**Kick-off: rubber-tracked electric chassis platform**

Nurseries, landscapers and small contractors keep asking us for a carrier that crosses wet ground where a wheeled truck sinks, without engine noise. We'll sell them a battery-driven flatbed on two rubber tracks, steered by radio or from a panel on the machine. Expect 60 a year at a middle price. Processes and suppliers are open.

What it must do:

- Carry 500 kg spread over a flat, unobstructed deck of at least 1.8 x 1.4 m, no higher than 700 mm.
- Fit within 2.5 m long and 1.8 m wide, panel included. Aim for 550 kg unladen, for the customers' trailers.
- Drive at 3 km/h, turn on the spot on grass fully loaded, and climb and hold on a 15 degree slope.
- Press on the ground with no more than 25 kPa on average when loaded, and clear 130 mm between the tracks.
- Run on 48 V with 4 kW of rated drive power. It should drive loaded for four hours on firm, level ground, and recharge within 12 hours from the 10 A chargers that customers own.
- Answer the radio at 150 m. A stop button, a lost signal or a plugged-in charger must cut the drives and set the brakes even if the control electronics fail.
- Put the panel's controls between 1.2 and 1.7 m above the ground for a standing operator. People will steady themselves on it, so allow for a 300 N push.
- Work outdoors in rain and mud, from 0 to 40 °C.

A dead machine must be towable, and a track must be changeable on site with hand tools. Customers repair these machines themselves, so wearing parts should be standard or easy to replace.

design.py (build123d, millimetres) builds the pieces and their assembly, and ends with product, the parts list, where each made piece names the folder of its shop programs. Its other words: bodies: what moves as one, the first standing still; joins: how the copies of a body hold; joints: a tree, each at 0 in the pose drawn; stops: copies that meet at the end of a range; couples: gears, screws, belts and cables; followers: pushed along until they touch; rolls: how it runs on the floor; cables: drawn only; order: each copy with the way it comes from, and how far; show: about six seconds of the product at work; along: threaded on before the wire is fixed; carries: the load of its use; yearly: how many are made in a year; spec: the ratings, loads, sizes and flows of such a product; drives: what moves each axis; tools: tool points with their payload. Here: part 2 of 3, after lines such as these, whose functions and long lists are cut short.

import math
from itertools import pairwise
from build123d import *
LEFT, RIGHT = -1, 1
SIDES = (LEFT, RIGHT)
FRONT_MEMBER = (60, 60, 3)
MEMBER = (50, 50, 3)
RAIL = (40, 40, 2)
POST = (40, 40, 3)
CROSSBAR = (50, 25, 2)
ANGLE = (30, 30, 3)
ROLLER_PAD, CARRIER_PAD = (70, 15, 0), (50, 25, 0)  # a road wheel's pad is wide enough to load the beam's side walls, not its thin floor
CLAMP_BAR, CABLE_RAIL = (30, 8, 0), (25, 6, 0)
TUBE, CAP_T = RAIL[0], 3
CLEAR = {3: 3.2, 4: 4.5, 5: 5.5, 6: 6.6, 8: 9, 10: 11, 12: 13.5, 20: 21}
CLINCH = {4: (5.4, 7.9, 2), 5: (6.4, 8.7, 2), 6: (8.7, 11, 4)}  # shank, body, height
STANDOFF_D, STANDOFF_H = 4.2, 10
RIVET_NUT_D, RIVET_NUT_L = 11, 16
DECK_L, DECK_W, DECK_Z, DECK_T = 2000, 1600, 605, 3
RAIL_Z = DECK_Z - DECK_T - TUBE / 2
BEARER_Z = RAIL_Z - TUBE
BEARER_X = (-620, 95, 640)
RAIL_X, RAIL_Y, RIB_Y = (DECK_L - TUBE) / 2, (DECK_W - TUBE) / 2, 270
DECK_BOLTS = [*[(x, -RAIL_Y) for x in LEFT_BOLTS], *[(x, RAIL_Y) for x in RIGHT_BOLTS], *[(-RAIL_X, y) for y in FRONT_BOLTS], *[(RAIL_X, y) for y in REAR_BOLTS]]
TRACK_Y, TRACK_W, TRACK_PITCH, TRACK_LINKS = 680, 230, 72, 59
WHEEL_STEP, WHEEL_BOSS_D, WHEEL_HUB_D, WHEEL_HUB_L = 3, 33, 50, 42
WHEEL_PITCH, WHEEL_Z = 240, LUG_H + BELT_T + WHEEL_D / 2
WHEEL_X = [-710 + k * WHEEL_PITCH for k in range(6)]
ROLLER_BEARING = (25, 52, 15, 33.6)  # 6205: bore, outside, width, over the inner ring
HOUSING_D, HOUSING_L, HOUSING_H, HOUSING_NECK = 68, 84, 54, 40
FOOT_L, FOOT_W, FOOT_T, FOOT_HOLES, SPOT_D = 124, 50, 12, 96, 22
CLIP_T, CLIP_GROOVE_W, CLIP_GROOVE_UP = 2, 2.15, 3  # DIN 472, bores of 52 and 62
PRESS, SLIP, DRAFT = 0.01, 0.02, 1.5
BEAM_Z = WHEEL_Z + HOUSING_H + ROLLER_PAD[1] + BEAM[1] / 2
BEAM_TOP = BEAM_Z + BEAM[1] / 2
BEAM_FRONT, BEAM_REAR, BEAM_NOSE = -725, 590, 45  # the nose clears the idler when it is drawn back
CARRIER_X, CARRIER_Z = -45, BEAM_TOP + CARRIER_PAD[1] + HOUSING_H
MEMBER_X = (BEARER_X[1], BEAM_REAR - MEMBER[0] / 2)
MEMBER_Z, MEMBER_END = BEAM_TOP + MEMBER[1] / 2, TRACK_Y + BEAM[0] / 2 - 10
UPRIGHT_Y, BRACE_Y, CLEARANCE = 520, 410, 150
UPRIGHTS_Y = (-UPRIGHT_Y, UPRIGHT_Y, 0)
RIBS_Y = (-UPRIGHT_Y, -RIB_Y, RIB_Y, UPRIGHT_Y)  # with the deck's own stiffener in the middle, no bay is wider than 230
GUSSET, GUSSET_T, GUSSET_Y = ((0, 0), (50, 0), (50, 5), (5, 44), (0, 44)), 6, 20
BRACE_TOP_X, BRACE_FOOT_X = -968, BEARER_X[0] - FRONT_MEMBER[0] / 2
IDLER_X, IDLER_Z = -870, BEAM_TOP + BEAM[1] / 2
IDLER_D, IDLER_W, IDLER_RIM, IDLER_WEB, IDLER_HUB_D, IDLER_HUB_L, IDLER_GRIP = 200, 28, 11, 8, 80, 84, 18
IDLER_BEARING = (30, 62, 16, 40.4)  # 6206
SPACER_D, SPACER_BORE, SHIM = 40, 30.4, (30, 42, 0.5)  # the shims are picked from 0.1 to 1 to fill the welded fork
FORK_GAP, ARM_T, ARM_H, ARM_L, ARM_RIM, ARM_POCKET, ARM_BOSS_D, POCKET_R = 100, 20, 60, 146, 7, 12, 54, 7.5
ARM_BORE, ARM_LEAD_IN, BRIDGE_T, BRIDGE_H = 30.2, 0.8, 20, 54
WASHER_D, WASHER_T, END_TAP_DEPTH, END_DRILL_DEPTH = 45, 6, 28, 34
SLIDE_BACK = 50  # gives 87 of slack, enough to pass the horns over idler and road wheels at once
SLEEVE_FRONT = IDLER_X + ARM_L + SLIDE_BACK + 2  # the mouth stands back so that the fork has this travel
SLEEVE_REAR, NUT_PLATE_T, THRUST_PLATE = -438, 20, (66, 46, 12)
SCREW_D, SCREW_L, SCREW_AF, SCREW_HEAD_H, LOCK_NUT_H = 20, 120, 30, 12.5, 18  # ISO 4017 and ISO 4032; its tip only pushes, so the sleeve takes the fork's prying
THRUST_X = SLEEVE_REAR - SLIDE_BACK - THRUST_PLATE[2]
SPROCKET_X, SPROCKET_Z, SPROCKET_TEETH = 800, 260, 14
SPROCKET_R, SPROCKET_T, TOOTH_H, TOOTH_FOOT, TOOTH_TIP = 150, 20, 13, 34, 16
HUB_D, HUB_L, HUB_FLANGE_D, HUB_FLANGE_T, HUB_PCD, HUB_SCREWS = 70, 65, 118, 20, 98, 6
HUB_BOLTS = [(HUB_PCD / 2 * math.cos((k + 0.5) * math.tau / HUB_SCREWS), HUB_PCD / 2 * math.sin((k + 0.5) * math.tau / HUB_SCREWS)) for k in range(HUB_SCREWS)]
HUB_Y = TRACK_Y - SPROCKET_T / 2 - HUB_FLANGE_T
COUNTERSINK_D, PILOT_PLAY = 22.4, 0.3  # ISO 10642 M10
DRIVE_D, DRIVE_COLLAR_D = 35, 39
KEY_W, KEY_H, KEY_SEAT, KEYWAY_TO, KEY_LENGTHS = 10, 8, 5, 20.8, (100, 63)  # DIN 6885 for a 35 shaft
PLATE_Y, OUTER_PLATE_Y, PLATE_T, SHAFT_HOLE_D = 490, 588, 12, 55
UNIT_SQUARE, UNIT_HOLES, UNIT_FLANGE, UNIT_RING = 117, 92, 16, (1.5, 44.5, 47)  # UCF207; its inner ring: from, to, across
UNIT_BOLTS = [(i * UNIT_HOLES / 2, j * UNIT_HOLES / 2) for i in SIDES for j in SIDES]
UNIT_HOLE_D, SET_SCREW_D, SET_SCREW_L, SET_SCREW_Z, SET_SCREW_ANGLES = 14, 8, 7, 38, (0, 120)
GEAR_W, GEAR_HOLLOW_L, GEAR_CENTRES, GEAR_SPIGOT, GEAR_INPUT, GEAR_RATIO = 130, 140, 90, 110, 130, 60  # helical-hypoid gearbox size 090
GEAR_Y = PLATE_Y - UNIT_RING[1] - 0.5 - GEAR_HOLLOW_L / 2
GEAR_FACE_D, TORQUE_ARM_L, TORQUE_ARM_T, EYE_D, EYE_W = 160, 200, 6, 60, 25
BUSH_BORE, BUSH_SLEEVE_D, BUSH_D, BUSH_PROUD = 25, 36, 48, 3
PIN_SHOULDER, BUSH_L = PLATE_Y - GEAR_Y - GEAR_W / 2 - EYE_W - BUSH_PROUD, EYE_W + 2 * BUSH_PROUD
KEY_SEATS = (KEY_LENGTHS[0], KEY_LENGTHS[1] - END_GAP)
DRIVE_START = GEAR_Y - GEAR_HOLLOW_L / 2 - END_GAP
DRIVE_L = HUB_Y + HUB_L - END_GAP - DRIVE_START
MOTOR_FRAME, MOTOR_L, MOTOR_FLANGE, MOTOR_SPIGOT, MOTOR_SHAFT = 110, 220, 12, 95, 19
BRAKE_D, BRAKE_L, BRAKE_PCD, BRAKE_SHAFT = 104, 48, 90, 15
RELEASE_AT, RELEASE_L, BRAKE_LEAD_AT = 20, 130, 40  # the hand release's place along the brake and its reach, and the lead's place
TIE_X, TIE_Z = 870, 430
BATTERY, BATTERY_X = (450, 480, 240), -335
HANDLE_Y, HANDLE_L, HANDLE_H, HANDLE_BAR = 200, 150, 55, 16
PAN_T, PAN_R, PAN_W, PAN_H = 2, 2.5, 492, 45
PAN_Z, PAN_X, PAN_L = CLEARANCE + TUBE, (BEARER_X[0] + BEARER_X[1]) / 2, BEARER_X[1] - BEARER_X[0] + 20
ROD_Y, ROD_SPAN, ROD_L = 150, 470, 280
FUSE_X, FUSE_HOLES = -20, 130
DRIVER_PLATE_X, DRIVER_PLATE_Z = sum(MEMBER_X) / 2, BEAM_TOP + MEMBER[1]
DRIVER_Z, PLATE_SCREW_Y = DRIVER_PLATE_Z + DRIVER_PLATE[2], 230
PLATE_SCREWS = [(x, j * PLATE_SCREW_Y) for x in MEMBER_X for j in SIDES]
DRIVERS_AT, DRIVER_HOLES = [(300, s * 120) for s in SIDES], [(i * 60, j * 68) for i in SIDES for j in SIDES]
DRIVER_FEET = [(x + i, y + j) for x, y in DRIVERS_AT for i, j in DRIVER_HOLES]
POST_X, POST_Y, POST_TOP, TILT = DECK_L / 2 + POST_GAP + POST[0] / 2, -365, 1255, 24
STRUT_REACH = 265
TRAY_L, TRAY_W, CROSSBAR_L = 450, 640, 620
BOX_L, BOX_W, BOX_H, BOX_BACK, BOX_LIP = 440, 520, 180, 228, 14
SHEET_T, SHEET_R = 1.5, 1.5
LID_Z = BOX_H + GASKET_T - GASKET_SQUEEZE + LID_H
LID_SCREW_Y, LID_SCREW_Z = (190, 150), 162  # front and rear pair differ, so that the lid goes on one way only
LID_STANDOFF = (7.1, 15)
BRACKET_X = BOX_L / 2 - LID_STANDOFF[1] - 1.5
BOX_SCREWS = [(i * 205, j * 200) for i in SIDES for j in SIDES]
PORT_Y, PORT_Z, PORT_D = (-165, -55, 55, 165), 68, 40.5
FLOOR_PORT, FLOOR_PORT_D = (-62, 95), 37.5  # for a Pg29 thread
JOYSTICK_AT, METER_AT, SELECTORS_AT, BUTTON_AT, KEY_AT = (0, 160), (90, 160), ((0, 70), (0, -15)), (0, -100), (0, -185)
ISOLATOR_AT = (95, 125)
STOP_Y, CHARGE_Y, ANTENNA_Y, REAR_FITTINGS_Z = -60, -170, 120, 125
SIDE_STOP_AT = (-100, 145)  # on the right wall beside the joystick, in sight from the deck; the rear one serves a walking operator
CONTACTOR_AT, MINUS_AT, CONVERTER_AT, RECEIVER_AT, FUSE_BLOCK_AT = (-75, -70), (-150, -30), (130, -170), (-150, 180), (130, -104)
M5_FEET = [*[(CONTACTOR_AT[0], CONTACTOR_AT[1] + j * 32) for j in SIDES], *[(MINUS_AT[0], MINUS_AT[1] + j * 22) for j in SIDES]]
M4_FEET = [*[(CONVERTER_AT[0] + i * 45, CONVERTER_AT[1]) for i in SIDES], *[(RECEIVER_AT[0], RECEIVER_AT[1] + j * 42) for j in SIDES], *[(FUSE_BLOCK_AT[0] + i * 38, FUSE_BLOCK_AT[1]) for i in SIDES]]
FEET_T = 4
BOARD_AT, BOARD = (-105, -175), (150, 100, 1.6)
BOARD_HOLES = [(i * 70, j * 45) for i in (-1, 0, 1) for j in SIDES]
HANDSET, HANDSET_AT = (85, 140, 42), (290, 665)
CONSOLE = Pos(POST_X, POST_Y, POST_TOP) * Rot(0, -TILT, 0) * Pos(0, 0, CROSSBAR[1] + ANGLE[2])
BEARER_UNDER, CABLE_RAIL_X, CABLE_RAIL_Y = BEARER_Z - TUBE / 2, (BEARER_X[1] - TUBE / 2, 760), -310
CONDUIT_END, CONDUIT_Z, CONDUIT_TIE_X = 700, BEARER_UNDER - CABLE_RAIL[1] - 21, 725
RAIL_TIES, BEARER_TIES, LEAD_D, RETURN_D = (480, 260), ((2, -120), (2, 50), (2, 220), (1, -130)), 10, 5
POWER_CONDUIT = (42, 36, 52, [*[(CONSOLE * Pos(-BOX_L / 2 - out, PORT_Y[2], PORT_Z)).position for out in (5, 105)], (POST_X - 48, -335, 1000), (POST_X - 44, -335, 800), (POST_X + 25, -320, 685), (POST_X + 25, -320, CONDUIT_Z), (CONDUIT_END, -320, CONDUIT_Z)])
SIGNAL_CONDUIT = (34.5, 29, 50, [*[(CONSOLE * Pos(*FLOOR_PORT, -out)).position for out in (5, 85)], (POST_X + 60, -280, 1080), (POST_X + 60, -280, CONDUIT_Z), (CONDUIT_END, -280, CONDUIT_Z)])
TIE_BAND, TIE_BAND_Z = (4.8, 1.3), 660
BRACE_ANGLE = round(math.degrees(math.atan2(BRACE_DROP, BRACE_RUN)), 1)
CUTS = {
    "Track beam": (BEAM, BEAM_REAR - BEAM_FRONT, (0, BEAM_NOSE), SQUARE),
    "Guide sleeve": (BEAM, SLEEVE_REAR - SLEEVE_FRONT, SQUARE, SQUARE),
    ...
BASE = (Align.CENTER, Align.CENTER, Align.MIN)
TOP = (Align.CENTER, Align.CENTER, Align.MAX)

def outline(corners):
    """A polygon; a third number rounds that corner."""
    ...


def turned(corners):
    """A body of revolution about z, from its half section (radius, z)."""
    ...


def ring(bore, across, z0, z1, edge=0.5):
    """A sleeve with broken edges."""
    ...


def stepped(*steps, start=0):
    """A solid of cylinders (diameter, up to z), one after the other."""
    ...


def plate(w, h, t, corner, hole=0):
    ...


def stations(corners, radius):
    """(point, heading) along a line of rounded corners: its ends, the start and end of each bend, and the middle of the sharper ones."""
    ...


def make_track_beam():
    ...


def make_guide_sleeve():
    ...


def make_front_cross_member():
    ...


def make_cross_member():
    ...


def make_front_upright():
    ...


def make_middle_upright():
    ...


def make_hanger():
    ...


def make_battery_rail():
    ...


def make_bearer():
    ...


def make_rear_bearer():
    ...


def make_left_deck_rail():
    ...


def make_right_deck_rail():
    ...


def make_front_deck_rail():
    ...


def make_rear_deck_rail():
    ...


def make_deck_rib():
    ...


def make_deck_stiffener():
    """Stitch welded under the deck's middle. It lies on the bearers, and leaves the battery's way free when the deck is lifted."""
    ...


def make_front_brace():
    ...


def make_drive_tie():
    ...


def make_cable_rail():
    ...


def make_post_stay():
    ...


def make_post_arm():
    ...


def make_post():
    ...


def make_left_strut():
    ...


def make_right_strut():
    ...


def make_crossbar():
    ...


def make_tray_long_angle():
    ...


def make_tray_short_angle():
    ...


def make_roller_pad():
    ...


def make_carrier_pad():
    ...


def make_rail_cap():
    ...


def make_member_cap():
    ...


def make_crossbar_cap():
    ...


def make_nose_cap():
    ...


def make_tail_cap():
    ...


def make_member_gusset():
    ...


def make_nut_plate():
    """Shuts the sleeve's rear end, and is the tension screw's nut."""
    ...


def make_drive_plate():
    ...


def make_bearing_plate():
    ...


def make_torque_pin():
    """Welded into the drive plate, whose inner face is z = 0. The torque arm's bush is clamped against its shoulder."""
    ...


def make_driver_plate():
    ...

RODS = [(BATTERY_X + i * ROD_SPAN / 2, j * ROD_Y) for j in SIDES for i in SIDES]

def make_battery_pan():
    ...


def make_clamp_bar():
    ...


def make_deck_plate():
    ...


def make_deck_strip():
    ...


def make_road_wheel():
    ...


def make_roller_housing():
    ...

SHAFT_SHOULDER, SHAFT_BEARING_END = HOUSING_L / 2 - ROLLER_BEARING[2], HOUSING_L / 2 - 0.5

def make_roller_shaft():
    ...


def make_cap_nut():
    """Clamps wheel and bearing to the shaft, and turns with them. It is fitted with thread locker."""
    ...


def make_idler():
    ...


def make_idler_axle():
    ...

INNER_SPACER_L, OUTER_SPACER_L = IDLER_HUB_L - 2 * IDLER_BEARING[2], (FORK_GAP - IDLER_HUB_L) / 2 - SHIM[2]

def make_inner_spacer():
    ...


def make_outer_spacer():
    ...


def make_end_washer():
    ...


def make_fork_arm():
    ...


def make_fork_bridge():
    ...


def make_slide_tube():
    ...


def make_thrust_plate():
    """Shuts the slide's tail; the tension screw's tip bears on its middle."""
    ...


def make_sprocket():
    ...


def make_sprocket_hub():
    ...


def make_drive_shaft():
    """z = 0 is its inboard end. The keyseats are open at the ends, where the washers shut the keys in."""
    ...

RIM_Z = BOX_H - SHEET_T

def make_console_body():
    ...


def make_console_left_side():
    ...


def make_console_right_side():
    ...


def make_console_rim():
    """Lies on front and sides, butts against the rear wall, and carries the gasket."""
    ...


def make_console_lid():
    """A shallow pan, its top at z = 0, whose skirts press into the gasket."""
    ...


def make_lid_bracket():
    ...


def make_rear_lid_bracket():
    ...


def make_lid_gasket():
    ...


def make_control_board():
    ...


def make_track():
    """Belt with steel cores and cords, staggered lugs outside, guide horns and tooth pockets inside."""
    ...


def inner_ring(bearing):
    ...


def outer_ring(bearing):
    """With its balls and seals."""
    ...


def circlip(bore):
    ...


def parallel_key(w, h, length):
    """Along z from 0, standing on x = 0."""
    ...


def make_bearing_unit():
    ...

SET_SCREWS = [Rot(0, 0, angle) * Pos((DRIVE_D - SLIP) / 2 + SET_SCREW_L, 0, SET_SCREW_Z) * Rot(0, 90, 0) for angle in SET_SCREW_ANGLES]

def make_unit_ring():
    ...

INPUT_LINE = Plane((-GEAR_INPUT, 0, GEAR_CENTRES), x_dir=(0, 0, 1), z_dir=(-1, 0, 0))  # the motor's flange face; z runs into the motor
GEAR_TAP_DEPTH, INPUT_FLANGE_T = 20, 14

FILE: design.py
def make_gearbox():
    """The case; its output runs along y through the origin, its input along x above it."""
    with BuildPart() as case:
        with BuildSketch(Plane.XZ):
            add(outline([(-100, -100, 25), (100, -100, 25), (100, 135, 10), (-100, 135, 10)]))
        extrude(amount=GEAR_W / 2 - 12, both=True)
        with Locations(*[(0, 0, z) for z in range(98, 135, 12)]):  # cooling fins
            Box(170, GEAR_W - 10, 4)
        with Locations(Plane.XZ):
            Cylinder(GEAR_FACE_D / 2, GEAR_W)
            Cylinder(GEAR_SPIGOT / 2, GEAR_W + 6)
        with Locations((-40, 0, 135)):  # breather
            Cylinder(8, 10, align=BASE)
        with Locations(INPUT_LINE):
            Cylinder(44, 35, align=TOP)
            add(Pos(0, 0, -INPUT_FLANGE_T) * plate(120, 120, INPUT_FLANGE_T, 14))
            add(stepped((36.1, -185), (44, -75), (36.1, -4), (MOTOR_SPIGOT, 0), start=-215), mode=Mode.SUBTRACT)
            with Locations(*UNIT_BOLTS):
                Cylinder(8 / 2, INPUT_FLANGE_T, align=TOP, mode=Mode.SUBTRACT)
        with Locations(Plane.XZ):
            Cylinder(78, 44, mode=Mode.SUBTRACT)
            Cylinder(25.05, GEAR_HOLLOW_L, mode=Mode.SUBTRACT)
        with Locations(*[Plane((0, j * GEAR_W / 2, 0), x_dir=(1, 0, 0), z_dir=(0, j, 0)) for j in SIDES]):
            with Locations(*UNIT_BOLTS):
                Cylinder(10 / 2, GEAR_TAP_DEPTH + 3, align=TOP, mode=Mode.SUBTRACT)
    return case.part


def make_gearbox_output():
    """The hollow shaft with its crown wheel."""
    with BuildPart() as wheel:
        add(ring(DRIVE_D, 50, -GEAR_HOLLOW_L / 2, GEAR_HOLLOW_L / 2))
        add(ring(49, 143, -16, 16, 2))
        add(ring(49, 66, -21.9, 21.9))
        Box(KEYWAY_TO, KEY_W, GEAR_HOLLOW_L, align=(Align.MIN, Align.CENTER, Align.CENTER), mode=Mode.SUBTRACT)
    return wheel.part


def make_gearbox_input():
    with BuildPart() as shaft:
        add(stepped((36, -184.9), (42, -178), (28, -165), (36, -95), (28, -82), (42, -75.1), (36, -6), start=-213))
        Cylinder(MOTOR_SHAFT / 2, 50, align=TOP, mode=Mode.SUBTRACT)
        Box(MOTOR_SHAFT / 2 + 2.8, 6, 50, align=(Align.MIN, Align.CENTER, Align.MAX), mode=Mode.SUBTRACT)
    return shaft.part


def make_torque_arm():
    """Screwed to the gearbox's outer face at z = 0, round its spigot; the eye lies along x."""
    with BuildPart() as arm:
        with BuildSketch():
            Circle(GEAR_FACE_D / 2)
            add(outline([(0, -EYE_D), (TORQUE_ARM_L, 2 - EYE_D / 2), (TORQUE_ARM_L, EYE_D / 2 - 2), (0, EYE_D)]))
            Circle(GEAR_SPIGOT / 2 + 0.1, mode=Mode.SUBTRACT)
        extrude(amount=TORQUE_ARM_T)
        with Locations((TORQUE_ARM_L, 0)):
            Cylinder(EYE_D / 2, EYE_W, align=BASE)
            Hole(BUSH_D / 2)
        with Locations(*UNIT_BOLTS):
            Hole(CLEAR[10] / 2)
    return arm.part


def make_arm_bush():
    """Rubber, bonded to a steel sleeve that stands proud at both ends."""
    with BuildPart() as bush:
        add(ring(BUSH_BORE, BUSH_SLEEVE_D, -BUSH_PROUD, EYE_W + BUSH_PROUD))
        add(ring(BUSH_SLEEVE_D - 2, BUSH_D, 0, EYE_W))
    return bush.part


BRAKE_BOLTS = [(BRAKE_PCD / 2 * math.cos(k * math.tau / 3 + math.pi), BRAKE_PCD / 2 * math.sin(k * math.tau / 3 + math.pi)) for k in range(3)]
TERMINAL_BOX = (30, 60, 70, 150)  # height, width, length, and its place along the motor


def make_motor():
    with BuildPart() as motor:
        add(plate(MOTOR_FRAME, MOTOR_FRAME, MOTOR_FLANGE, 8))
        Cylinder(MOTOR_SPIGOT / 2 - SLIP, 3, align=TOP)
        with BuildSketch(Plane.XY.offset(MOTOR_FLANGE)):
            Rectangle(MOTOR_FRAME, MOTOR_FRAME)
            Rectangle(MOTOR_FRAME + 2, MOTOR_FRAME + 2, rotation=45, mode=Mode.INTERSECT)
            with PolarLocations(MOTOR_FRAME / 2, 4):
                with GridLocations(0, 10, 1, 4):
                    Rectangle(6, 4, mode=Mode.SUBTRACT)
        extrude(amount=MOTOR_L - MOTOR_FLANGE)
        with Locations((MOTOR_FRAME / 2 - 3, 0, TERMINAL_BOX[3])):
            Box(TERMINAL_BOX[0] + 3, *TERMINAL_BOX[1:3], align=(Align.MIN, Align.CENTER, Align.CENTER))
        add(stepped((25.1, 25), (62, MOTOR_L - 35), (25.1, MOTOR_L), start=-3), mode=Mode.SUBTRACT)
        with Locations(*UNIT_BOLTS):
            Cylinder(CLEAR[8] / 2, MOTOR_FLANGE, align=BASE, mode=Mode.SUBTRACT)
        with Locations(*[(x, y, MOTOR_L) for x, y in BRAKE_BOLTS]):
            Cylinder(5 / 2, 15, align=TOP, mode=Mode.SUBTRACT)
    return motor.part


def make_motor_rotor():
    with BuildPart() as rotor:
        add(stepped((MOTOR_SHAFT - SLIP, -3), (25, 25.1), (60, MOTOR_L - 35.1), (25, MOTOR_L), (BRAKE_SHAFT - SLIP, MOTOR_L + 26), start=-46))
        with Locations((MOTOR_SHAFT / 2 - 3.5, 0, -42)):
            add(parallel_key(6, 6, 32), mode=Mode.SUBTRACT)
        with Locations((BRAKE_SHAFT / 2 - 3, 0, MOTOR_L + 4)):
            add(parallel_key(5, 5, 18), mode=Mode.SUBTRACT)
    return rotor.part


def make_brake():
    """Magnet, armature and pressure plate, and the hand release: a stirrup with a lever that latches over centre, for towing."""
    r = BRAKE_D / 2
    with BuildPart() as brake:
        with BuildSketch(Plane.XY.offset(RELEASE_AT)):
            Circle(r + 6)
            Circle(r + 2, mode=Mode.SUBTRACT)
            split(bisect_by=Plane.YZ.offset(-8))
        extrude(amount=7, both=True)
        with Locations(Pos(0, 0, RELEASE_AT) * Rot(90, 0, 0)):
            Cylinder(5, BRAKE_D + 16)
        with Locations(Pos(r + 4, 0, RELEASE_AT) * Rot(0, 90, 0)):
            Cylinder(4, RELEASE_L - r - 4, align=BASE)
        with Locations((RELEASE_L, 0, RELEASE_AT)):
            Sphere(11)
        Hole(r - 2)
        add(ring(32, BRAKE_D, 0, BRAKE_L, 1))
        with Locations((0, 0, 6)):
            Cylinder(39, 10.2, align=BASE, mode=Mode.SUBTRACT)
        with Locations(*BRAKE_BOLTS):
            Hole(CLEAR[5] / 2)
    return brake.part


def make_brake_disc():
    with BuildPart() as disc:
        add(ring(BRAKE_SHAFT, 30, 0, 24))
        add(ring(29, 76, 6.1, 16.1))
        Box(BRAKE_SHAFT / 2 + 2.3, 5, 24, align=(Align.MIN, Align.CENTER, Align.MIN), mode=Mode.SUBTRACT)
    return disc.part


# ---------------------------------------------------------------- bought: electrics

def footed(body, foot, holes, screw, posts=()):
    """A unit's case (l, w, h) on a foot (l, w) with screw holes, and its studs and sockets (x, y, diameter, height) on top."""
    with BuildPart() as unit:
        add(plate(*body, 4))
        add(plate(*foot, FEET_T, 5))
        with Locations(*holes):
            Hole(CLEAR[screw] / 2)
        for x, y, d, h in posts:
            with Locations((x, y, body[2])):
                Cylinder(d / 2, h, align=BASE)
    return unit.part


DRIVER, DRIVER_STUD_Z, DRIVER_STUD_L, DRIVER_SOCKET = (180, 116, 60), 35, 8, (60, 30, 16, 8)
SUPPLY_STUDS, PHASE_STUDS = {"plus": 30, "minus": -30}, (-38, 0, 38)


def make_motor_driver():
    """Supply studs at the front and phase studs at the rear, each under a rubber cap; two sealed sockets on top."""
    with BuildPart() as driver:
        add(footed(DRIVER, (DRIVER[0], 150), DRIVER_HOLES, 5, [(DRIVER_SOCKET[0], j * DRIVER_SOCKET[1], *DRIVER_SOCKET[2:]) for j in SIDES]))
        with Locations(*[(-30, y, DRIVER[2]) for y in range(-48, 49, 12)]):
            Box(110, 3, 10, align=BASE)
        for end, studs in zip(SIDES, (SUPPLY_STUDS.values(), PHASE_STUDS)):
            with Locations(*[Pos(end * DRIVER[0] / 2, y, DRIVER_STUD_Z) * Rot(0, end * 90, 0) for y in studs]):
                Cylinder(10, DRIVER_STUD_L, align=BASE)
    return driver.part


def make_contactor():
    return footed((56, 46, 62), (56, 80), [(0, j * 32) for j in SIDES], 5, [(-15, -8, 8, 18), (15, -8, 8, 18), (0, 15, 8, 5)])


def make_minus_post():
    return footed((28, 28, 22), (28, 60), [(0, j * 22) for j in SIDES], 5, [(0, 0, 8, 30)])


def make_converter():
    return footed((74, 74, 32), (104, 30), [(i * 45, 0) for i in SIDES], 4, [(-20, j * 18, 10, 5) for j in SIDES])


def make_receiver():
    return footed((50, 68, 24), (24, 98), [(0, j * 42) for j in SIDES], 4, [(0, -18, 10, 5), (-14, 0, 10, 5), (0, 22, 8, 5)])


def make_fuse_block():
    return footed((60, 32, 26), (90, 20), [(i * 38, 0) for i in SIDES], 4, [(i * 18, j * 8, 6, 5) for i in SIDES for j in SIDES])


def make_fuse_holder():
    return footed((40, 110, 32), (40, 148), [(0, j * FUSE_HOLES / 2) for j in SIDES], 5, [(0, j * 38, 8, 18) for j in SIDES])


BATTERY_POLES = [(BATTERY[0] / 2 - 40, j * 38) for j in SIDES]


def make_battery():
    with BuildPart() as battery:
        add(plate(*BATTERY, 12))
        chamfer(battery.edges().group_by(Axis.Z)[-1], 4)
        with Locations(*[(x, y, BATTERY[2]) for x, y in BATTERY_POLES]):
            add(stepped((24, 5), (8, 24)))
        with BuildSketch(*[Plane.XZ.offset(j * HANDLE_Y) for j in SIDES]):  # a carrying handle on each side of the lid
            with Locations((0, BATTERY[2])):
                RectangleRounded(HANDLE_L, 2 * HANDLE_H, 20)
                RectangleRounded(HANDLE_L - 2 * HANDLE_BAR, 2 * (HANDLE_H - HANDLE_BAR), 8, mode=Mode.SUBTRACT)
        extrude(amount=HANDLE_BAR / 2 + 2, both=True)
    return battery.part


def make_handset():
    with BuildPart() as handset:
        Box(*HANDSET, align=BASE)
        fillet(handset.edges(), 6)
        with Locations(Pos(0, HANDSET[1] / 2, 12) * Rot(-90, 0, 0)):
            add(stepped((12, 20), (8, 60)))
        with Locations(*[Pos(i * 28, -HANDSET[1] / 2, 30) * Rot(90, 0, 0) for i in SIDES]):
            Cylinder(6, 6, align=BASE)
        with Locations(Pos(HANDSET[0] / 2, 35, HANDSET[2] / 2) * Rot(0, 90, 0)):  # latching stop button
            add(turned([(0, 0), (7, 0), (7, 6), (14, 7), (14, 14, 4), (0, 15)]))
    return handset.part


BARREL_D, BARREL_L, PANEL_NUT_T = 22, 38, 5  # the 22 mm panel mounting of IEC 60947-5-1


def control(head):
    """A panel control: its head (radius, z) on the panel at z = 0, and its threaded barrel behind."""
    return turned([(0, -BARREL_L), (BARREL_D / 2 - 2, -BARREL_L), (BARREL_D / 2 - 2, -16), (BARREL_D / 2, -16), (BARREL_D / 2, 0), *head])


def make_joystick():
    with BuildPart() as stick:
        add(control([(26, 0), (26, 5), (22, 7), (21, 15), (17, 17), (16, 25), (12, 27), (11, 35), (7, 38), (4, 45), (4, 70), (0, 70)]))
        with Locations((0, 0, 78)):
            Sphere(12)
    return stick.part


def make_selector():
    return control([(18, 0), (18, 7, 2), (7, 10), (5, 20), (6, 36, 3), (0, 36)])


def make_enable_button():
    return control([(15, 0), (15, 12), (12, 14), (11, 24, 3), (5, 27), (4, 42, 2), (0, 42)])


def make_key_switch():
    with BuildPart() as switch:
        add(control([(15, 0), (14, 12, 2), (0, 12)]))
        extrude(Plane.XZ * outline([(-4, 11), (4, 11), (4, 18), (11, 22, 3), (11, 40, 6), (-11, 40, 6), (-11, 22, 3), (-4, 18)]), amount=1.2, both=True)
    return switch.part


def make_voltmeter():
    with BuildPart() as meter:
        add(control([(0, 0)]))
        add(plate(32, 62, 7, 3))
    return meter.part


ISOLATOR_BODY, ISOLATOR_STUDS, ISOLATOR_STUD_L, ISOLATOR_NECK, ISOLATOR_STEM = (60, 60, 42), 32, 16, 10, (12, 20)


def make_isolator():
    """Its body lies behind the wall, and its neck stands out through it."""
    back = -SHEET_T - ISOLATOR_BODY[2]
    with BuildPart() as switch:
        add(Pos(0, 0, back) * plate(*ISOLATOR_BODY, 8))
        add(stepped((BARREL_D, ISOLATOR_NECK), start=-SHEET_T))
        with Locations((0, 0, ISOLATOR_NECK)):
            Cylinder(ISOLATOR_STEM[0] / 2, ISOLATOR_STEM[1], align=TOP, mode=Mode.SUBTRACT)
        with Locations(*[(i * ISOLATOR_STUDS / 2, 0, back) for i in SIDES]):
            Cylinder(8 / 2, ISOLATOR_STUD_L, align=TOP)
    return switch.part


def make_isolator_collar():
    return turned([(BARREL_D / 2, 0), (24, 0), (24, 5, 2), (BARREL_D / 2, 8)])


def make_isolator_knob():
    """The switch's key, which is pushed into its neck and works it by a quarter turn."""
    with BuildPart() as knob:
        add(stepped((ISOLATOR_STEM[0], ISOLATOR_NECK + 3), start=ISOLATOR_NECK - ISOLATOR_STEM[1]))
        with Locations((0, 0, ISOLATOR_NECK + 3)):
            add(plate(14, 60, 13, 6))
    return knob.part


def make_antenna():
    return control([(27, 0), (26, 14, 6), (0, 16)])


def make_stop_button():
    return control([(15, 0), (15, 12), (10, 12), (10, 20), (20, 22), (20, 32, 5), (0, 35)])


def make_charge_socket():
    return control([(16, 0), (16, 4), (13, 4), (13, 16, 2), (0, 16)])


def back_nut(thread):
    with BuildPart() as nut:
        with BuildSketch():
            RegularPolygon(thread / 2 + 3, 6, major_radius=False)
            Circle(thread / 2, mode=Mode.SUBTRACT)
        extrude(amount=PANEL_NUT_T)
    return nut.part


def conduit_fitting(conduit, port):
    """Outside the wall at z = 0 it grips the conduit; its thread goes through the wall."""
    d, wide = conduit[0], conduit[1] / 2
    return turned([(wide, -12), (port / 2 - 0.25, -12), (port / 2 - 0.25, 0), (d / 2 + 3, 0), (d / 2 + 3, 18, 2), (d / 2, 18), (d / 2, 5), (wide, 5)])


def make_blanking_plug():
    r = PORT_D / 2
    return turned([(0, -1), (r - 2, -1), (r - 2, -6), (r - 0.5, -6), (r + 0.8, -SHEET_T - 1), (r + 0.8, -SHEET_T), (r, -SHEET_T), (r, 0), (r + 2, 0), (r + 1, 2), (0, 2)])


def make_conduit(conduit):
    d, bore, radius, corners = conduit
    with BuildPart() as hose:
        with BuildLine() as line:
            for (a, heading), (b, _) in pairwise(stations(corners, radius)):
                Line(a, b) if heading.get_angle(b - a) < 0.01 else TangentArc(a, b, tangent=heading)
        with BuildSketch(Plane(line.wire() @ 0, z_dir=line.wire() % 0)):
            Circle(d / 2)
            Circle(bore / 2, mode=Mode.SUBTRACT)
        sweep(path=line.wire())
    return hose.part


def tie_round(section, *rounds):
    """A cable tie drawn tight round a stock section at the origin and round hoses or cables (x, y, diameter)."""
    w, h, wall = section
    with BuildPart() as tie:
        with BuildSketch() as bundle:
            RectangleRounded(w, h, 2 * wall) if wall else Rectangle(w, h)
            for x, y, size in rounds:
                with Locations((x, y)):
                    Circle(size / 2)
            make_hull()
            gripped = bundle.sketch
            offset(amount=TIE_BAND[1])
            add(gripped, mode=Mode.SUBTRACT)
        extrude(amount=TIE_BAND[0])
        with Locations((0, -h / 2 - TIE_BAND[1], TIE_BAND[0] / 2)):
            Box(8, 5, 8, align=(Align.CENTER, Align.MAX, Align.CENTER))
    return tie.part


CABLE_RAIL_Z = BEARER_UNDER - CABLE_RAIL[1] / 2
RETURN_DROP = LEAD_D + 1  # the console's thin minus lead nests under the two heavy ones


def make_cable_tie():
    return tie_round(POST, *[(corners[-2][0] - POST_X, corners[-2][1] - POST_Y, size) for size, _, _, corners in (POWER_CONDUIT, SIGNAL_CONDUIT)])


def make_conduit_tie():
    return tie_round(CABLE_RAIL, *[(CABLE_RAIL_Y - corners[-1][1], CABLE_RAIL_Z - CONDUIT_Z, size) for size, _, _, corners in (POWER_CONDUIT, SIGNAL_CONDUIT)])


def make_rail_tie():
    return tie_round(CABLE_RAIL, *[(i * LEAD_D / 2, (CABLE_RAIL[1] + LEAD_D) / 2, LEAD_D) for i in SIDES], (0, CABLE_RAIL[1] / 2 + RETURN_DROP, RETURN_D))


def make_bearer_tie():
    return tie_round(RAIL, (0, TUBE / 2 + 4, 2 * LEAD_D))


# ---------------------------------------------------------------- bought: fasteners

def shank(d, length):
    return turned([(0, -length), (d / 2 - 0.4, -length), (d / 2, 0.4 - length), (d / 2, 0), (0, 0)])


def socket_screw(d, length, button=False):
    """ISO 4762, or ISO 7380 with a button head."""
    across, high, key = {5: (9.5, 2.75, 3), 6: (10.5, 3.3, 4), 8: (14, 4.4, 5)}[d] if button else {4: (7, 4, 3), 5: (8.5, 5, 4), 8: (13, 8, 6), 10: (16, 10, 8), 12: (18, 12, 10)}[d]
    r = across / 2
    with BuildPart() as screw:
        add(shank(d, length))
        add(turned([(0, 0), (r, 0), (r, high * 0.3, high * 0.4), (r * 0.62, high, high * 0.4), (0, high)] if button else [(0, 0), (r, 0), (r, high * 0.9), (r - high * 0.1, high), (0, high)]))
        with BuildSketch(Plane.XY.offset(high)):
            RegularPolygon(key / 2, 6, major_radius=False)
        extrude(amount=-high * 0.55, mode=Mode.SUBTRACT)
    return screw.part


def hexagon(flats, high, bore=0):
    with BuildPart() as nut:
        with BuildSketch():
            RegularPolygon(flats / 2, 6, major_radius=False)
        extrude(amount=high)
        add(turned([(bore / 2, 0), (flats / 2, 0), (flats * 0.6, flats * 0.06), (flats * 0.6, high - flats * 0.06), (flats / 2, high), (bore / 2, high)]), mode=Mode.INTERSECT)
    return nut.part


def make_sprocket_screw():
    with BuildPart() as screw:
        add(shank(10, 35))
        Cone(10 / 2, COUNTERSINK_D / 2, (COUNTERSINK_D - 10) / 2, align=TOP)
        with BuildSketch():
            RegularPolygon(6 / 2, 6, major_radius=False)
        extrude(amount=-4, mode=Mode.SUBTRACT)
    return screw.part


def make_set_screw():
    with BuildPart() as screw:
        add(shank(SET_SCREW_D, SET_SCREW_L))
        with BuildSketch():
            RegularPolygon(4 / 2, 6, major_radius=False)
        extrude(amount=-3, mode=Mode.SUBTRACT)
    return screw.part


def hexagon_bolt(d, length, flats, high):
    with BuildPart() as bolt:
        add(shank(d, length))
        add(hexagon(flats, high))
    return bolt.part


def make_board_screw():
    with BuildPart() as screw:
        add(shank(3, 6))
        add(turned([(0, 0), (2.8, 0), (2.8, 2.4, 1.2), (0, 2.4)]))
    return screw.part


def sleeve(bore, *steps, start=0):
    with BuildPart() as part:
        add(stepped(*steps, start=start))
        Hole(bore / 2)
    return part.part


def make_rod_nut():
    with BuildPart() as nut:
        add(hexagon(13, 6.8, 8))
        add(turned([(4, 6.8), (6.1, 6.8), (5.2, 9.2), (4, 9.2)]))
    return nut.part


def clinch_nut(d):
    return sleeve(d, (CLINCH[d][0], 0), CLINCH[d][1:], start=-0.9)


# ---------------------------------------------------------------- places

def frame(origin, x, z):
    return Plane(origin, x_dir=x, z_dir=z).location


def way(place, local=(0, 0, 1)):
    """A direction of a placed piece, in the vehicle's frame."""
    return [round(v, 6) for v in (place * Pos(*local)).position - place.position]


def both_ends(place):
    return [place, place * FLIP]


def across(x, z, name):
    """A sawn length that lies centred across the vehicle."""
    return frame((x, -CUTS[name][1] / 2, z), Y, Z)


def outboard(side, y):
    """On a sprocket's axis, y from the middle, z pointing outward."""
    return frame((SPROCKET_X, side * y, SPROCKET_Z), X, (0, side, 0))


X, Y, Z, FLIP = (1, 0, 0), (0, 1, 0), (0, 0, 1), Rot(180, 0, 0)
SIDE_NAME = {LEFT: "left", RIGHT: "right"}
ROLLERS = {}
for s in SIDES:
    ROLLERS |= {f"{SIDE_NAME[s]} road wheel {k + 1}": frame((x, s * TRACK_Y, WHEEL_Z), X, (0, -1, 0)) for k, x in enumerate(WHEEL_X)}
    ROLLERS[f"{SIDE_NAME[s]} carrier roller"] = frame((CARRIER_X, s * TRACK_Y, CARRIER_Z), X, Y)
ROLLER_ENDS = [end for place in ROLLERS.values() for end in both_ends(place)]
IDLERS = [frame((IDLER_X, s * TRACK_Y, IDLER_Z), X, (0, s, 0)) for s in SIDES]
IDLER_ENDS = [end for place in IDLERS for end in both_ends(place)]
SLEEVE_ENDS = [frame((SLEEVE_REAR, s * TRACK_Y, IDLER_Z), Y, X) for s in SIDES]
GEARBOXES = [Pos(SPROCKET_X, s * GEAR_Y, SPROCKET_Z) for s in SIDES]
MOTORS = [box * INPUT_LINE.location for box in GEARBOXES]
UNITS = [p for s in SIDES for p in (outboard(s, PLATE_Y) * FLIP, outboard(s, OUTER_PLATE_Y + PLATE_T))]
TORQUE_ARMS = [frame((SPROCKET_X, s * (GEAR_Y + GEAR_W / 2), SPROCKET_Z), Z, (0, s, 0)) for s in SIDES]
TORQUE_PINS = [frame((SPROCKET_X, s * PLATE_Y, SPROCKET_Z + TORQUE_ARM_L), X, (0, -s, 0)) for s in SIDES]
SHAFT_ENDS = [p for s in SIDES for p in (outboard(s, DRIVE_START) * FLIP, outboard(s, HUB_Y + HUB_L))]
WASHERS = [*[end * Pos(0, 0, FORK_GAP / 2 + ARM_T) for end in IDLER_ENDS], *SHAFT_ENDS, *[p * Pos(0, 0, PIN_SHOULDER + BUSH_L) for p in TORQUE_PINS]]
FLOOR, LID = CONSOLE * Pos(0, 0, SHEET_T), CONSOLE * Pos(0, 0, LID_Z)
PORTS = [CONSOLE * frame((-BOX_L / 2, y, PORT_Z), Y, (-1, 0, 0)) for y in PORT_Y]
SIGNAL_PORT = CONSOLE * Pos(*FLOOR_PORT) * FLIP
LID_SCREWS = [CONSOLE * frame((i * BOX_L / 2, j * y, LID_SCREW_Z), Y, (i, 0, 0)) for i, y in zip(SIDES, LID_SCREW_Y) for j in SIDES]
LID_BRACKETS = [LID * frame((i * BRACKET_X, 0, -SHEET_T), (i, 0, 0), Z) for i in SIDES]
CONTROLS = {"Joystick-1": LID * Pos(*JOYSTICK_AT), "Voltmeter-1": LID * Pos(*METER_AT), "Selector-1": LID * Pos(*SELECTORS_AT[0]), "Selector-2": LID * Pos(*SELECTORS_AT[1]),
            "Enable button-1": LID * Pos(*BUTTON_AT), "Key switch-1": LID * Pos(*KEY_AT),
            **{name: CONSOLE * frame((BOX_L / 2, y, REAR_FITTINGS_Z), Y, X) for name, y in (("Stop button-1", STOP_Y), ("Charge socket-1", CHARGE_Y), ("Antenna-1", ANTENNA_Y))},
            "Stop button-2": CONSOLE * frame((SIDE_STOP_AT[0], BOX_W / 2, SIDE_STOP_AT[1]), X, Y)}
ISOLATOR = CONSOLE * frame((ISOLATOR_AT[0], -BOX_W / 2, ISOLATOR_AT[1]), X, (0, -1, 0))
BEHIND = Pos(0, 0, -SHEET_T) * FLIP
BATTERY_TOP = PAN_Z + PAN_T + BATTERY[2]
STRUT_Z = POST_TOP - STRUT_REACH

if __name__ == "__main__":
    beam, sleeve_tube, member, bearer, rib, brace = make_track_beam(), make_guide_sleeve(), make_cross_member(), make_bearer(), make_deck_rib(), make_front_brace()
    front_upright, middle_upright, hanger, battery_rail = make_front_upright(), make_middle_upright(), make_hanger(), make_battery_rail()
    roller_pad, carrier_pad, thrust_plate, drive_plate, bearing_plate = make_roller_pad(), make_carrier_pad(), make_thrust_plate(), make_drive_plate(), make_bearing_plate()
    rail_cap, member_cap, crossbar_cap, nose_cap, tail_cap = make_rail_cap(), make_member_cap(), make_crossbar_cap(), make_nose_cap(), make_tail_cap()
    long_angle, short_angle, clamp_bar, gusset = make_tray_long_angle(), make_tray_short_angle(), make_clamp_bar(), make_member_gusset()
    wheel, housing, roller_shaft, cap_nut, track = make_road_wheel(), make_roller_housing(), make_roller_shaft(), make_cap_nut(), make_track()
    idler, axle, inner_spacer, outer_spacer, end_washer = make_idler(), make_idler_axle(), make_inner_spacer(), make_outer_spacer(), make_end_washer()
    arm, bridge, slide, nut_plate, tension_screw = make_fork_arm(), make_fork_bridge(), make_slide_tube(), make_nut_plate(), hexagon_bolt(SCREW_D, SCREW_L, SCREW_AF, SCREW_HEAD_H)
    sprocket, hub, drive_shaft, unit, unit_ring = make_sprocket(), make_sprocket_hub(), make_drive_shaft(), make_bearing_unit(), make_unit_ring()
    gearbox, gear_output, gear_input, torque_arm, arm_bush, torque_pin = make_gearbox(), make_gearbox_output(), make_gearbox_input(), make_torque_arm(), make_arm_bush(), make_torque_pin()
    motor, rotor, brake, brake_disc = make_motor(), make_motor_rotor(), make_brake(), make_brake_disc()
    roller_inner, roller_outer, roller_clip = inner_ring(ROLLER_BEARING), outer_ring(ROLLER_BEARING), circlip(ROLLER_BEARING[1])
    idler_inner, idler_outer, idler_clip = inner_ring(IDLER_BEARING), outer_ring(IDLER_BEARING), circlip(IDLER_BEARING[1])
    gearbox_key, hub_key = (parallel_key(KEY_W, KEY_H, length) for length in KEY_LENGTHS)
    motor_key, brake_key = parallel_key(6, 6, 32), parallel_key(5, 5, 18)
    m12x25, m10x25, m12x30, m8x25, m5x60, m5x10 = (socket_screw(*size) for size in ((12, 25), (10, 25), (12, 30), (8, 25), (5, 60), (5, 10)))
    m5x8, m4x8, deck_screw, box_screw, lid_screw = socket_screw(5, 8), socket_screw(4, 8), socket_screw(8, 20, True), socket_screw(6, 10, True), socket_screw(5, 20, True)
    sprocket_screw, end_bolt, board_screw, set_screw, rod = make_sprocket_screw(), hexagon_bolt(12, 30, 18, 7.5), make_board_screw(), make_set_screw(), shank(8, ROD_L)
    m20_nut, m12_washer = hexagon(SCREW_AF, LOCK_NUT_H, SCREW_D), sleeve(13, (24, 2.5))
    rivet_nut, standoff, clinch = sleeve(8, (RIVET_NUT_D, 0), start=-RIVET_NUT_L), sleeve(3, (STANDOFF_D, STANDOFF_H)), {d: clinch_nut(d) for d in CLINCH}
    shim, lid_standoff, nyloc, jam_nut = sleeve(SHIM[0], SHIM[1:]), sleeve(5, LID_STANDOFF), make_rod_nut(), hexagon(13, 6.8, 8)
    rail_tie, bearer_tie = make_rail_tie(), make_bearer_tie()
    driver, selector, stop_button, panel_nut, plug = make_motor_driver(), make_selector(), make_stop_button(), back_nut(BARREL_D), make_blanking_plug()

    assembly = Compound(children=[
        *[Pos(BEAM_FRONT, s * TRACK_Y, BEAM_Z) * beam for s in SIDES],  # Track beam
        *[frame((BEAM_FRONT, s * TRACK_Y, BEAM_Z), Y, (-1, 0, 1)) * nose_cap for s in SIDES],  # Nose cap
        *[frame((BEAM_REAR, s * TRACK_Y, BEAM_Z), Y, X) * tail_cap for s in SIDES],  # Tail cap

        *[Pos(x - FOOT_L / 2, s * TRACK_Y, WHEEL_Z + HOUSING_H + ROLLER_PAD[1] / 2) * FLIP * roller_pad for s in SIDES for x in WHEEL_X],  # Roller pad
        *[Pos(CARRIER_X - FOOT_L / 2, s * TRACK_Y, BEAM_TOP + CARRIER_PAD[1] / 2) * carrier_pad for s in SIDES],  # Carrier pad
        *[Pos(SLEEVE_FRONT, s * TRACK_Y, IDLER_Z) * sleeve_tube for s in SIDES],  # Guide sleeve
        *[p * nut_plate for p in SLEEVE_ENDS],  # Nut plate
        across(BEARER_X[0], IDLER_Z, "Front cross member") * make_front_cross_member(),  # Front cross member-1
        *[across(x, MEMBER_Z, "Cross member") * member for x in MEMBER_X],  # Cross member
        *[frame((x, s * MEMBER_END, MEMBER_Z), X, (0, s, 0)) * member_cap for x in MEMBER_X for s in SIDES],  # Member cap
        *[frame((MEMBER_X[1] - MEMBER[0] / 2, s * TRACK_Y + j * GUSSET_Y - GUSSET_T / 2, BEAM_TOP), (-1, 0, 0), Y) * gusset for s in SIDES for j in SIDES],  # Member gusset
        *[frame((SPROCKET_X, s * (PLATE_Y + PLATE_T / 2) + PLATE_T / 2, SPROCKET_Z), X, (0, -1, 0)) * drive_plate for s in SIDES],  # Drive plate
        *[frame((SPROCKET_X, s * (OUTER_PLATE_Y + PLATE_T / 2) + PLATE_T / 2, SPROCKET_Z), X, (0, -1, 0)) * bearing_plate for s in SIDES],  # Bearing plate
        *[p * torque_pin for p in TORQUE_PINS],  # Torque pin
        across(TIE_X, TIE_Z, "Drive tie") * make_drive_tie(),  # Drive tie-1
        *[frame((x, s * UPRIGHT_Y, PAN_Z), Z, X) * hanger for x in BEARER_X[:2] for s in SIDES],  # Hanger
        frame((BEARER_X[0], 0, PAN_Z), Z, X) * hanger,  # Hanger-5
        *[across(x, CLEARANCE + TUBE / 2, "Battery rail") * battery_rail for x in BEARER_X[:2]],  # Battery rail
        Pos(PAN_X, 0, PAN_Z) * make_battery_pan(),  # Battery pan-1
        *[frame((BEARER_X[0], y, BEAM_TOP + FRONT_MEMBER[1]), Z, X) * front_upright for y in UPRIGHTS_Y],  # Front upright
        *[frame((BEARER_X[1], y, BEAM_TOP + MEMBER[1]), Z, X) * middle_upright for y in UPRIGHTS_Y],  # Middle upright
        *[across(x, BEARER_Z, "Bearer") * bearer for x in BEARER_X[:2]],  # Bearer
        across(BEARER_X[2], BEARER_Z, "Rear bearer") * make_rear_bearer(),  # Rear bearer-1
        Pos(CABLE_RAIL_X[0], CABLE_RAIL_Y, CABLE_RAIL_Z) * make_cable_rail(),  # Cable rail-1
        Pos(CAP_T - DECK_L / 2, -RAIL_Y, RAIL_Z) * make_left_deck_rail(),  # Left deck rail-1
        Pos(CAP_T - DECK_L / 2, RAIL_Y, RAIL_Z) * make_right_deck_rail(),  # Right deck rail-1
        across(-RAIL_X, RAIL_Z, "Front deck rail") * make_front_deck_rail(),  # Front deck rail-1
        across(RAIL_X, RAIL_Z, "Rear deck rail") * make_rear_deck_rail(),  # Rear deck rail-1
        *[Pos(TUBE - DECK_L / 2, y, RAIL_Z) * rib for y in RIBS_Y],  # Deck rib
        *[frame((x, s * (DECK_W / 2 - CAP_T), BEARER_Z), X, (0, s, 0)) * rail_cap for x in BEARER_X for s in SIDES],  # Rail cap
        *[frame((i * (DECK_L / 2 - CAP_T), s * RAIL_Y, RAIL_Z), Y, (i, 0, 0)) * rail_cap for s in SIDES for i in SIDES],  # Rail cap
        *[frame((x, s * CUTS["Battery rail"][1] / 2, CLEARANCE + TUBE / 2), X, (0, s, 0)) * rail_cap for x in BEARER_X[:2] for s in SIDES],  # Rail cap
        *[Pos(BRACE_TOP_X, s * BRACE_Y, RAIL_Z - TUBE / 2) * Rot(0, BRACE_ANGLE, 0) * brace for s in SIDES],  # Front brace
        Pos(TIE_X + TUBE / 2, POST_Y, TIE_Z) * make_post_stay(),  # Post stay-1
        Pos(DECK_L / 2, POST_Y, RAIL_Z) * make_post_arm(),  # Post arm-1
        frame((POST_X, POST_Y, POST_TOP - CUTS["Post"][1]), Z, (-1, 0, 0)) * make_post(),  # Post-1
        frame((POST_X, POST_Y - POST[0] / 2, STRUT_Z), (0, -1, 1), (0, 1, 1)) * make_left_strut(),  # Left strut-1
        frame((POST_X, POST_Y + POST[0] / 2, STRUT_Z), (0, 1, 1), (0, -1, 1)) * make_right_strut(),  # Right strut-1
        CONSOLE * across(0, -ANGLE[2] - CROSSBAR[1] / 2, "Crossbar") * make_crossbar(),  # Crossbar-1
        *[CONSOLE * frame((0, s * CROSSBAR_L / 2, -ANGLE[2] - CROSSBAR[1] / 2), X, (0, s, 0)) * crossbar_cap for s in SIDES],  # Crossbar cap
        *[CONSOLE * frame((i * TRAY_L / 2, -i * TRAY_W / 2, -ANGLE[2]), (0, i, 0), Z) * long_angle for i in SIDES],  # Tray long angle
        *[CONSOLE * frame((j * TRAY_L / 2, j * TRAY_W / 2, -ANGLE[2]), (-j, 0, 0), Z) * short_angle for j in SIDES],  # Tray short angle
        Pos(0, 0, DECK_Z - DECK_T) * make_deck_plate(),  # Deck plate-1
        Pos(0, 0, DECK_Z - DECK_T) * make_deck_strip(),  # Deck strip-1
        Pos(-CUTS["Deck stiffener"][1] / 2, 0, RAIL_Z) * make_deck_stiffener(),  # Deck stiffener-1
        *[Pos(x, y, DECK_Z - DECK_T) * rivet_nut for x, y in DECK_BOLTS],  # Rivet nut
        *[Pos(x, y, DRIVER_PLATE_Z) * rivet_nut for x, y in PLATE_SCREWS],  # Rivet nut
        *[Pos(x, y, DECK_Z) * deck_screw for x, y in DECK_BOLTS],  # Deck screw

        *[p * housing for p in ROLLERS.values()],  # Roller housing
        *[p * roller_shaft for p in ROLLERS.values()],  # Roller shaft
        *[p * Pos(0, 0, SHAFT_SHOULDER - CLIP_T) * roller_clip for p in ROLLER_ENDS],  # Roller circlip
        *[p * Pos(0, 0, SHAFT_SHOULDER) * roller_inner for p in ROLLER_ENDS],  # Roller bearing inner
        *[p * Pos(0, 0, SHAFT_SHOULDER) * roller_outer for p in ROLLER_ENDS],  # Roller bearing outer
        *[p * Pos(0, 0, HOUSING_L / 2) * Rot(0, 0, 45) * wheel for p in ROLLER_ENDS],  # Road wheel
        *[p * Pos(0, 0, HOUSING_L / 2 + WHEEL_HUB_L) * cap_nut for p in ROLLER_ENDS],  # Cap nut
        *[p * frame((i * FOOT_HOLES / 2, HOUSING_H - FOOT_T, 0), X, (0, -1, 0)) * m12x25 for p in ROLLERS.values() for i in SIDES],  # Housing screw

        *[p * idler for p in IDLERS],  # Idler
        *[p * Pos(0, 0, INNER_SPACER_L / 2 - CLIP_T) * idler_clip for p in IDLER_ENDS],  # Idler circlip
        *[p * Pos(0, 0, INNER_SPACER_L / 2) * idler_inner for p in IDLER_ENDS],  # Idler bearing inner
        *[p * Pos(0, 0, INNER_SPACER_L / 2) * idler_outer for p in IDLER_ENDS],  # Idler bearing outer
        *[p * Pos(0, 0, -INNER_SPACER_L / 2) * inner_spacer for p in IDLERS],  # Inner spacer
        *[p * Pos(0, 0, IDLER_HUB_L / 2) * outer_spacer for p in IDLER_ENDS],  # Outer spacer
        *[p * Pos(0, 0, FORK_GAP / 2 - SHIM[2]) * shim for p in IDLER_ENDS],  # Shim
        *[p * axle for p in IDLERS],  # Idler axle
        *[p * Pos(0, 0, FORK_GAP / 2) * arm for p in IDLER_ENDS],  # Fork arm
        *[frame((IDLER_X + ARM_L - BRIDGE_T, s * TRACK_Y, IDLER_Z), Y, X) * bridge for s in SIDES],  # Fork bridge
        *[Pos(IDLER_X + ARM_L, s * TRACK_Y, IDLER_Z) * slide for s in SIDES],  # Slide tube
        *[frame((THRUST_X, s * TRACK_Y, IDLER_Z), Y, X) * thrust_plate for s in SIDES],  # Thrust plate
        *[p * Pos(0, 0, SCREW_L - SLIDE_BACK) * tension_screw for p in SLEEVE_ENDS],  # Tension screw
        *[p * Pos(0, 0, NUT_PLATE_T) * m20_nut for p in SLEEVE_ENDS],  # Lock nut
        *[p * end_washer for p in WASHERS],  # End washer
        *[p * Pos(0, 0, WASHER_T) * end_bolt for p in WASHERS],  # End bolt
        *[Pos(0, s * TRACK_Y, 0) * track for s in SIDES],  # Track

        *[outboard(s, HUB_Y + HUB_FLANGE_T) * sprocket for s in SIDES],  # Sprocket
        *[outboard(s, HUB_Y) * hub for s in SIDES],  # Sprocket hub
        *[outboard(s, HUB_Y + HUB_FLANGE_T + SPROCKET_T) * Pos(*p) * sprocket_screw for s in SIDES for p in HUB_BOLTS],  # Sprocket screw
        *[outboard(s, DRIVE_START) * drive_shaft for s in SIDES],  # Drive shaft
        *[outboard(s, DRIVE_START) * Pos(DRIVE_D / 2 - KEY_SEAT, 0, 0) * gearbox_key for s in SIDES],  # Gearbox key
        *[outboard(s, DRIVE_START + DRIVE_L - KEY_SEATS[1]) * Pos(DRIVE_D / 2 - KEY_SEAT, 0, 0) * hub_key for s in SIDES],  # Hub key
        *[p * unit for p in UNITS],  # Bearing unit
        *[p * unit_ring for p in UNITS],  # Bearing unit ring
        *[p * seat * set_screw for p in UNITS for seat in SET_SCREWS],  # Set screw
        *[p * Pos(x, y, UNIT_FLANGE) * m12_washer for p in UNITS for x, y in UNIT_BOLTS],  # Unit washer
        *[p * Pos(x, y, UNIT_FLANGE + 2.5) * m12x30 for p in UNITS for x, y in UNIT_BOLTS],  # Unit screw
        *[p * gearbox for p in GEARBOXES],  # Gearbox
        *[outboard(s, GEAR_Y) * gear_output for s in SIDES],  # Gearbox output
        *[p * gear_input for p in MOTORS],  # Gearbox input
        *[p * torque_arm for p in TORQUE_ARMS],  # Torque arm
        *[p * Pos(TORQUE_ARM_L, 0, 0) * arm_bush for p in TORQUE_ARMS],  # Arm bush
        *[p * Pos(x, y, TORQUE_ARM_T) * m10x25 for p in TORQUE_ARMS for x, y in UNIT_BOLTS],  # Gearbox screw
        *[p * motor for p in MOTORS],  # Motor
        *[p * rotor for p in MOTORS],  # Motor rotor
        *[p * Pos(MOTOR_SHAFT / 2 - 3.5, 0, -42) * motor_key for p in MOTORS],  # Motor key
        *[p * Pos(x, y, MOTOR_FLANGE) * m8x25 for p in MOTORS for x, y in UNIT_BOLTS],  # Motor screw
        *[p * Pos(0, 0, MOTOR_L) * brake for p in MOTORS],  # Brake
        *[p * Pos(0, 0, MOTOR_L) * brake_disc for p in MOTORS],  # Brake disc
        *[p * Pos(BRAKE_SHAFT / 2 - 3, 0, MOTOR_L + 4) * brake_key for p in MOTORS],  # Brake key
        *[p * Pos(x, y, MOTOR_L + BRAKE_L) * m5x60 for p in MOTORS for x, y in BRAKE_BOLTS],  # Brake screw

        Pos(BATTERY_X, 0, PAN_Z + PAN_T) * make_battery(),  # Battery-1
        *[Pos(BATTERY_X - CUTS["Clamp bar"][1] / 2, s * ROD_Y, BATTERY_TOP + CLAMP_BAR[1] / 2) * clamp_bar for s in SIDES],  # Clamp bar
        *[Pos(x, y, PAN_Z - 14 + ROD_L) * rod for x, y in RODS],  # Battery rod
        *[Pos(x, y, PAN_Z) * FLIP * nyloc for x, y in RODS],  # Rod nut
        *[Pos(x, y, PAN_Z + PAN_T) * jam_nut for x, y in RODS],  # Rod jam nut
        *[Pos(x, y, BATTERY_TOP + CLAMP_BAR[1]) * nyloc for x, y in RODS],  # Rod nut
        Pos(FUSE_X, 0, PAN_Z + PAN_T) * make_fuse_holder(),  # Fuse holder-1
        Pos(DRIVER_PLATE_X, 0, DRIVER_PLATE_Z) * make_driver_plate(),  # Driver plate-1
        *[Pos(x, y, DRIVER_Z) * deck_screw for x, y in PLATE_SCREWS],  # Plate screw
        *[Pos(x, y, DRIVER_Z) * driver for x, y in DRIVERS_AT],  # Motor driver
        *[Pos(x, y, DRIVER_Z + FEET_T) * m5x10 for x, y in DRIVER_FEET],  # Driver screw
        Pos(*HANDSET_AT, DECK_Z) * make_handset(),  # Handset-1

        CONSOLE * make_console_body(),  # Console body-1
        CONSOLE * frame((0, SHEET_T - BOX_W / 2, 0), X, (0, -1, 0)) * make_console_left_side(),  # Console left side-1
        CONSOLE * frame((0, BOX_W / 2, 0), X, (0, -1, 0)) * make_console_right_side(),  # Console right side-1
        CONSOLE * Pos(0, 0, RIM_Z) * make_console_rim(),  # Console rim-1
        CONSOLE * Pos(0, 0, BOX_H) * make_lid_gasket(),  # Lid gasket-1
        LID * make_console_lid(),  # Console lid-1
        LID_BRACKETS[0] * make_lid_bracket(),  # Lid bracket-1
        LID_BRACKETS[1] * make_rear_lid_bracket(),  # Rear lid bracket-1
        *[p * FLIP * lid_standoff for p in LID_SCREWS],  # Lid standoff
        *[p * lid_screw for p in LID_SCREWS],  # Lid screw
        *[CONSOLE * Pos(x, y, -ANGLE[2]) * FLIP * box_screw for x, y in BOX_SCREWS],  # Console screw
        *[FLOOR * Pos(x, y) * clinch[6] for x, y in BOX_SCREWS],  # Clinch nut M6
        *[CONSOLE * Pos(x, y) * FLIP * clinch[5] for x, y in M5_FEET],  # Clinch nut M5
        *[Pos(FUSE_X, j * FUSE_HOLES / 2, PAN_Z) * FLIP * clinch[5] for j in SIDES],  # Clinch nut M5
        *[Pos(x, y, DRIVER_PLATE_Z) * FLIP * clinch[5] for x, y in DRIVER_FEET],  # Clinch nut M5
        *[CONSOLE * Pos(x, y) * FLIP * clinch[4] for x, y in M4_FEET],  # Clinch nut M4
        *[FLOOR * Pos(x, y, FEET_T) * m5x8 for x, y in M5_FEET],  # Foot screw M5
        *[Pos(FUSE_X, j * FUSE_HOLES / 2, PAN_Z + PAN_T + FEET_T) * m5x8 for j in SIDES],  # Foot screw M5
        *[FLOOR * Pos(x, y, FEET_T) * m4x8 for x, y in M4_FEET],  # Foot screw M4
        FLOOR * Pos(*CONTACTOR_AT) * make_contactor(),  # Contactor-1
        FLOOR * Pos(*MINUS_AT) * make_minus_post(),  # Minus post-1
        FLOOR * Pos(*CONVERTER_AT) * make_converter(),  # Converter-1
        FLOOR * Pos(*RECEIVER_AT) * make_receiver(),  # Receiver-1
        FLOOR * Pos(*FUSE_BLOCK_AT) * make_fuse_block(),  # Fuse block-1
        CONSOLE * Pos(*BOARD_AT, STANDOFF_H) * make_control_board(),  # Control board-1
        *[CONSOLE * Pos(*BOARD_AT) * Pos(x, y) * standoff for x, y in BOARD_HOLES],  # Standoff
        *[CONSOLE * Pos(*BOARD_AT) * Pos(x, y, STANDOFF_H + BOARD[2]) * board_screw for x, y in BOARD_HOLES],  # Board screw
        CONTROLS["Joystick-1"] * make_joystick(),  # Joystick-1
        CONTROLS["Voltmeter-1"] * make_voltmeter(),  # Voltmeter-1
        *[LID * Pos(*at) * selector for at in SELECTORS_AT],  # Selector
        CONTROLS["Enable button-1"] * make_enable_button(),  # Enable button-1
        CONTROLS["Key switch-1"] * make_key_switch(),  # Key switch-1
        ISOLATOR * make_isolator(),  # Isolator-1
        ISOLATOR * make_isolator_collar(),  # Isolator collar-1
        ISOLATOR * make_isolator_knob(),  # Isolator knob-1
        CONTROLS["Antenna-1"] * make_antenna(),  # Antenna-1
        *[CONTROLS[name] * stop_button for name in ("Stop button-1", "Stop button-2")],  # Stop button
        CONTROLS["Charge socket-1"] * make_charge_socket(),  # Charge socket-1
        *[p * BEHIND * panel_nut for p in CONTROLS.values()],  # Panel nut
        *[PORTS[k] * plug for k in (0, 1, 3)],  # Blanking plug
        PORTS[2] * conduit_fitting(POWER_CONDUIT, PORT_D),  # Power fitting-1
        PORTS[2] * BEHIND * back_nut(PORT_D - 0.5),  # Power fitting nut-1
        SIGNAL_PORT * conduit_fitting(SIGNAL_CONDUIT, FLOOR_PORT_D),  # Signal fitting-1
        SIGNAL_PORT * BEHIND * back_nut(FLOOR_PORT_D - 0.5),  # Signal fitting nut-1
        Location() * make_conduit(POWER_CONDUIT),  # Power conduit-1
        Location() * make_conduit(SIGNAL_CONDUIT),  # Signal conduit-1
        Pos(POST_X, POST_Y, TIE_BAND_Z) * make_cable_tie(),  # Cable tie-1
        frame((CONDUIT_TIE_X, CABLE_RAIL_Y, CABLE_RAIL_Z), (0, -1, 0), X) * make_conduit_tie(),  # Conduit tie-1
        *[frame((x, CABLE_RAIL_Y, CABLE_RAIL_Z), (0, -1, 0), X) * rail_tie for x in RAIL_TIES],  # Rail tie
        *[frame((BEARER_X[n], y, BEARER_Z), X, Y) * bearer_tie for n, y in BEARER_TIES],  # Bearer tie
    ])
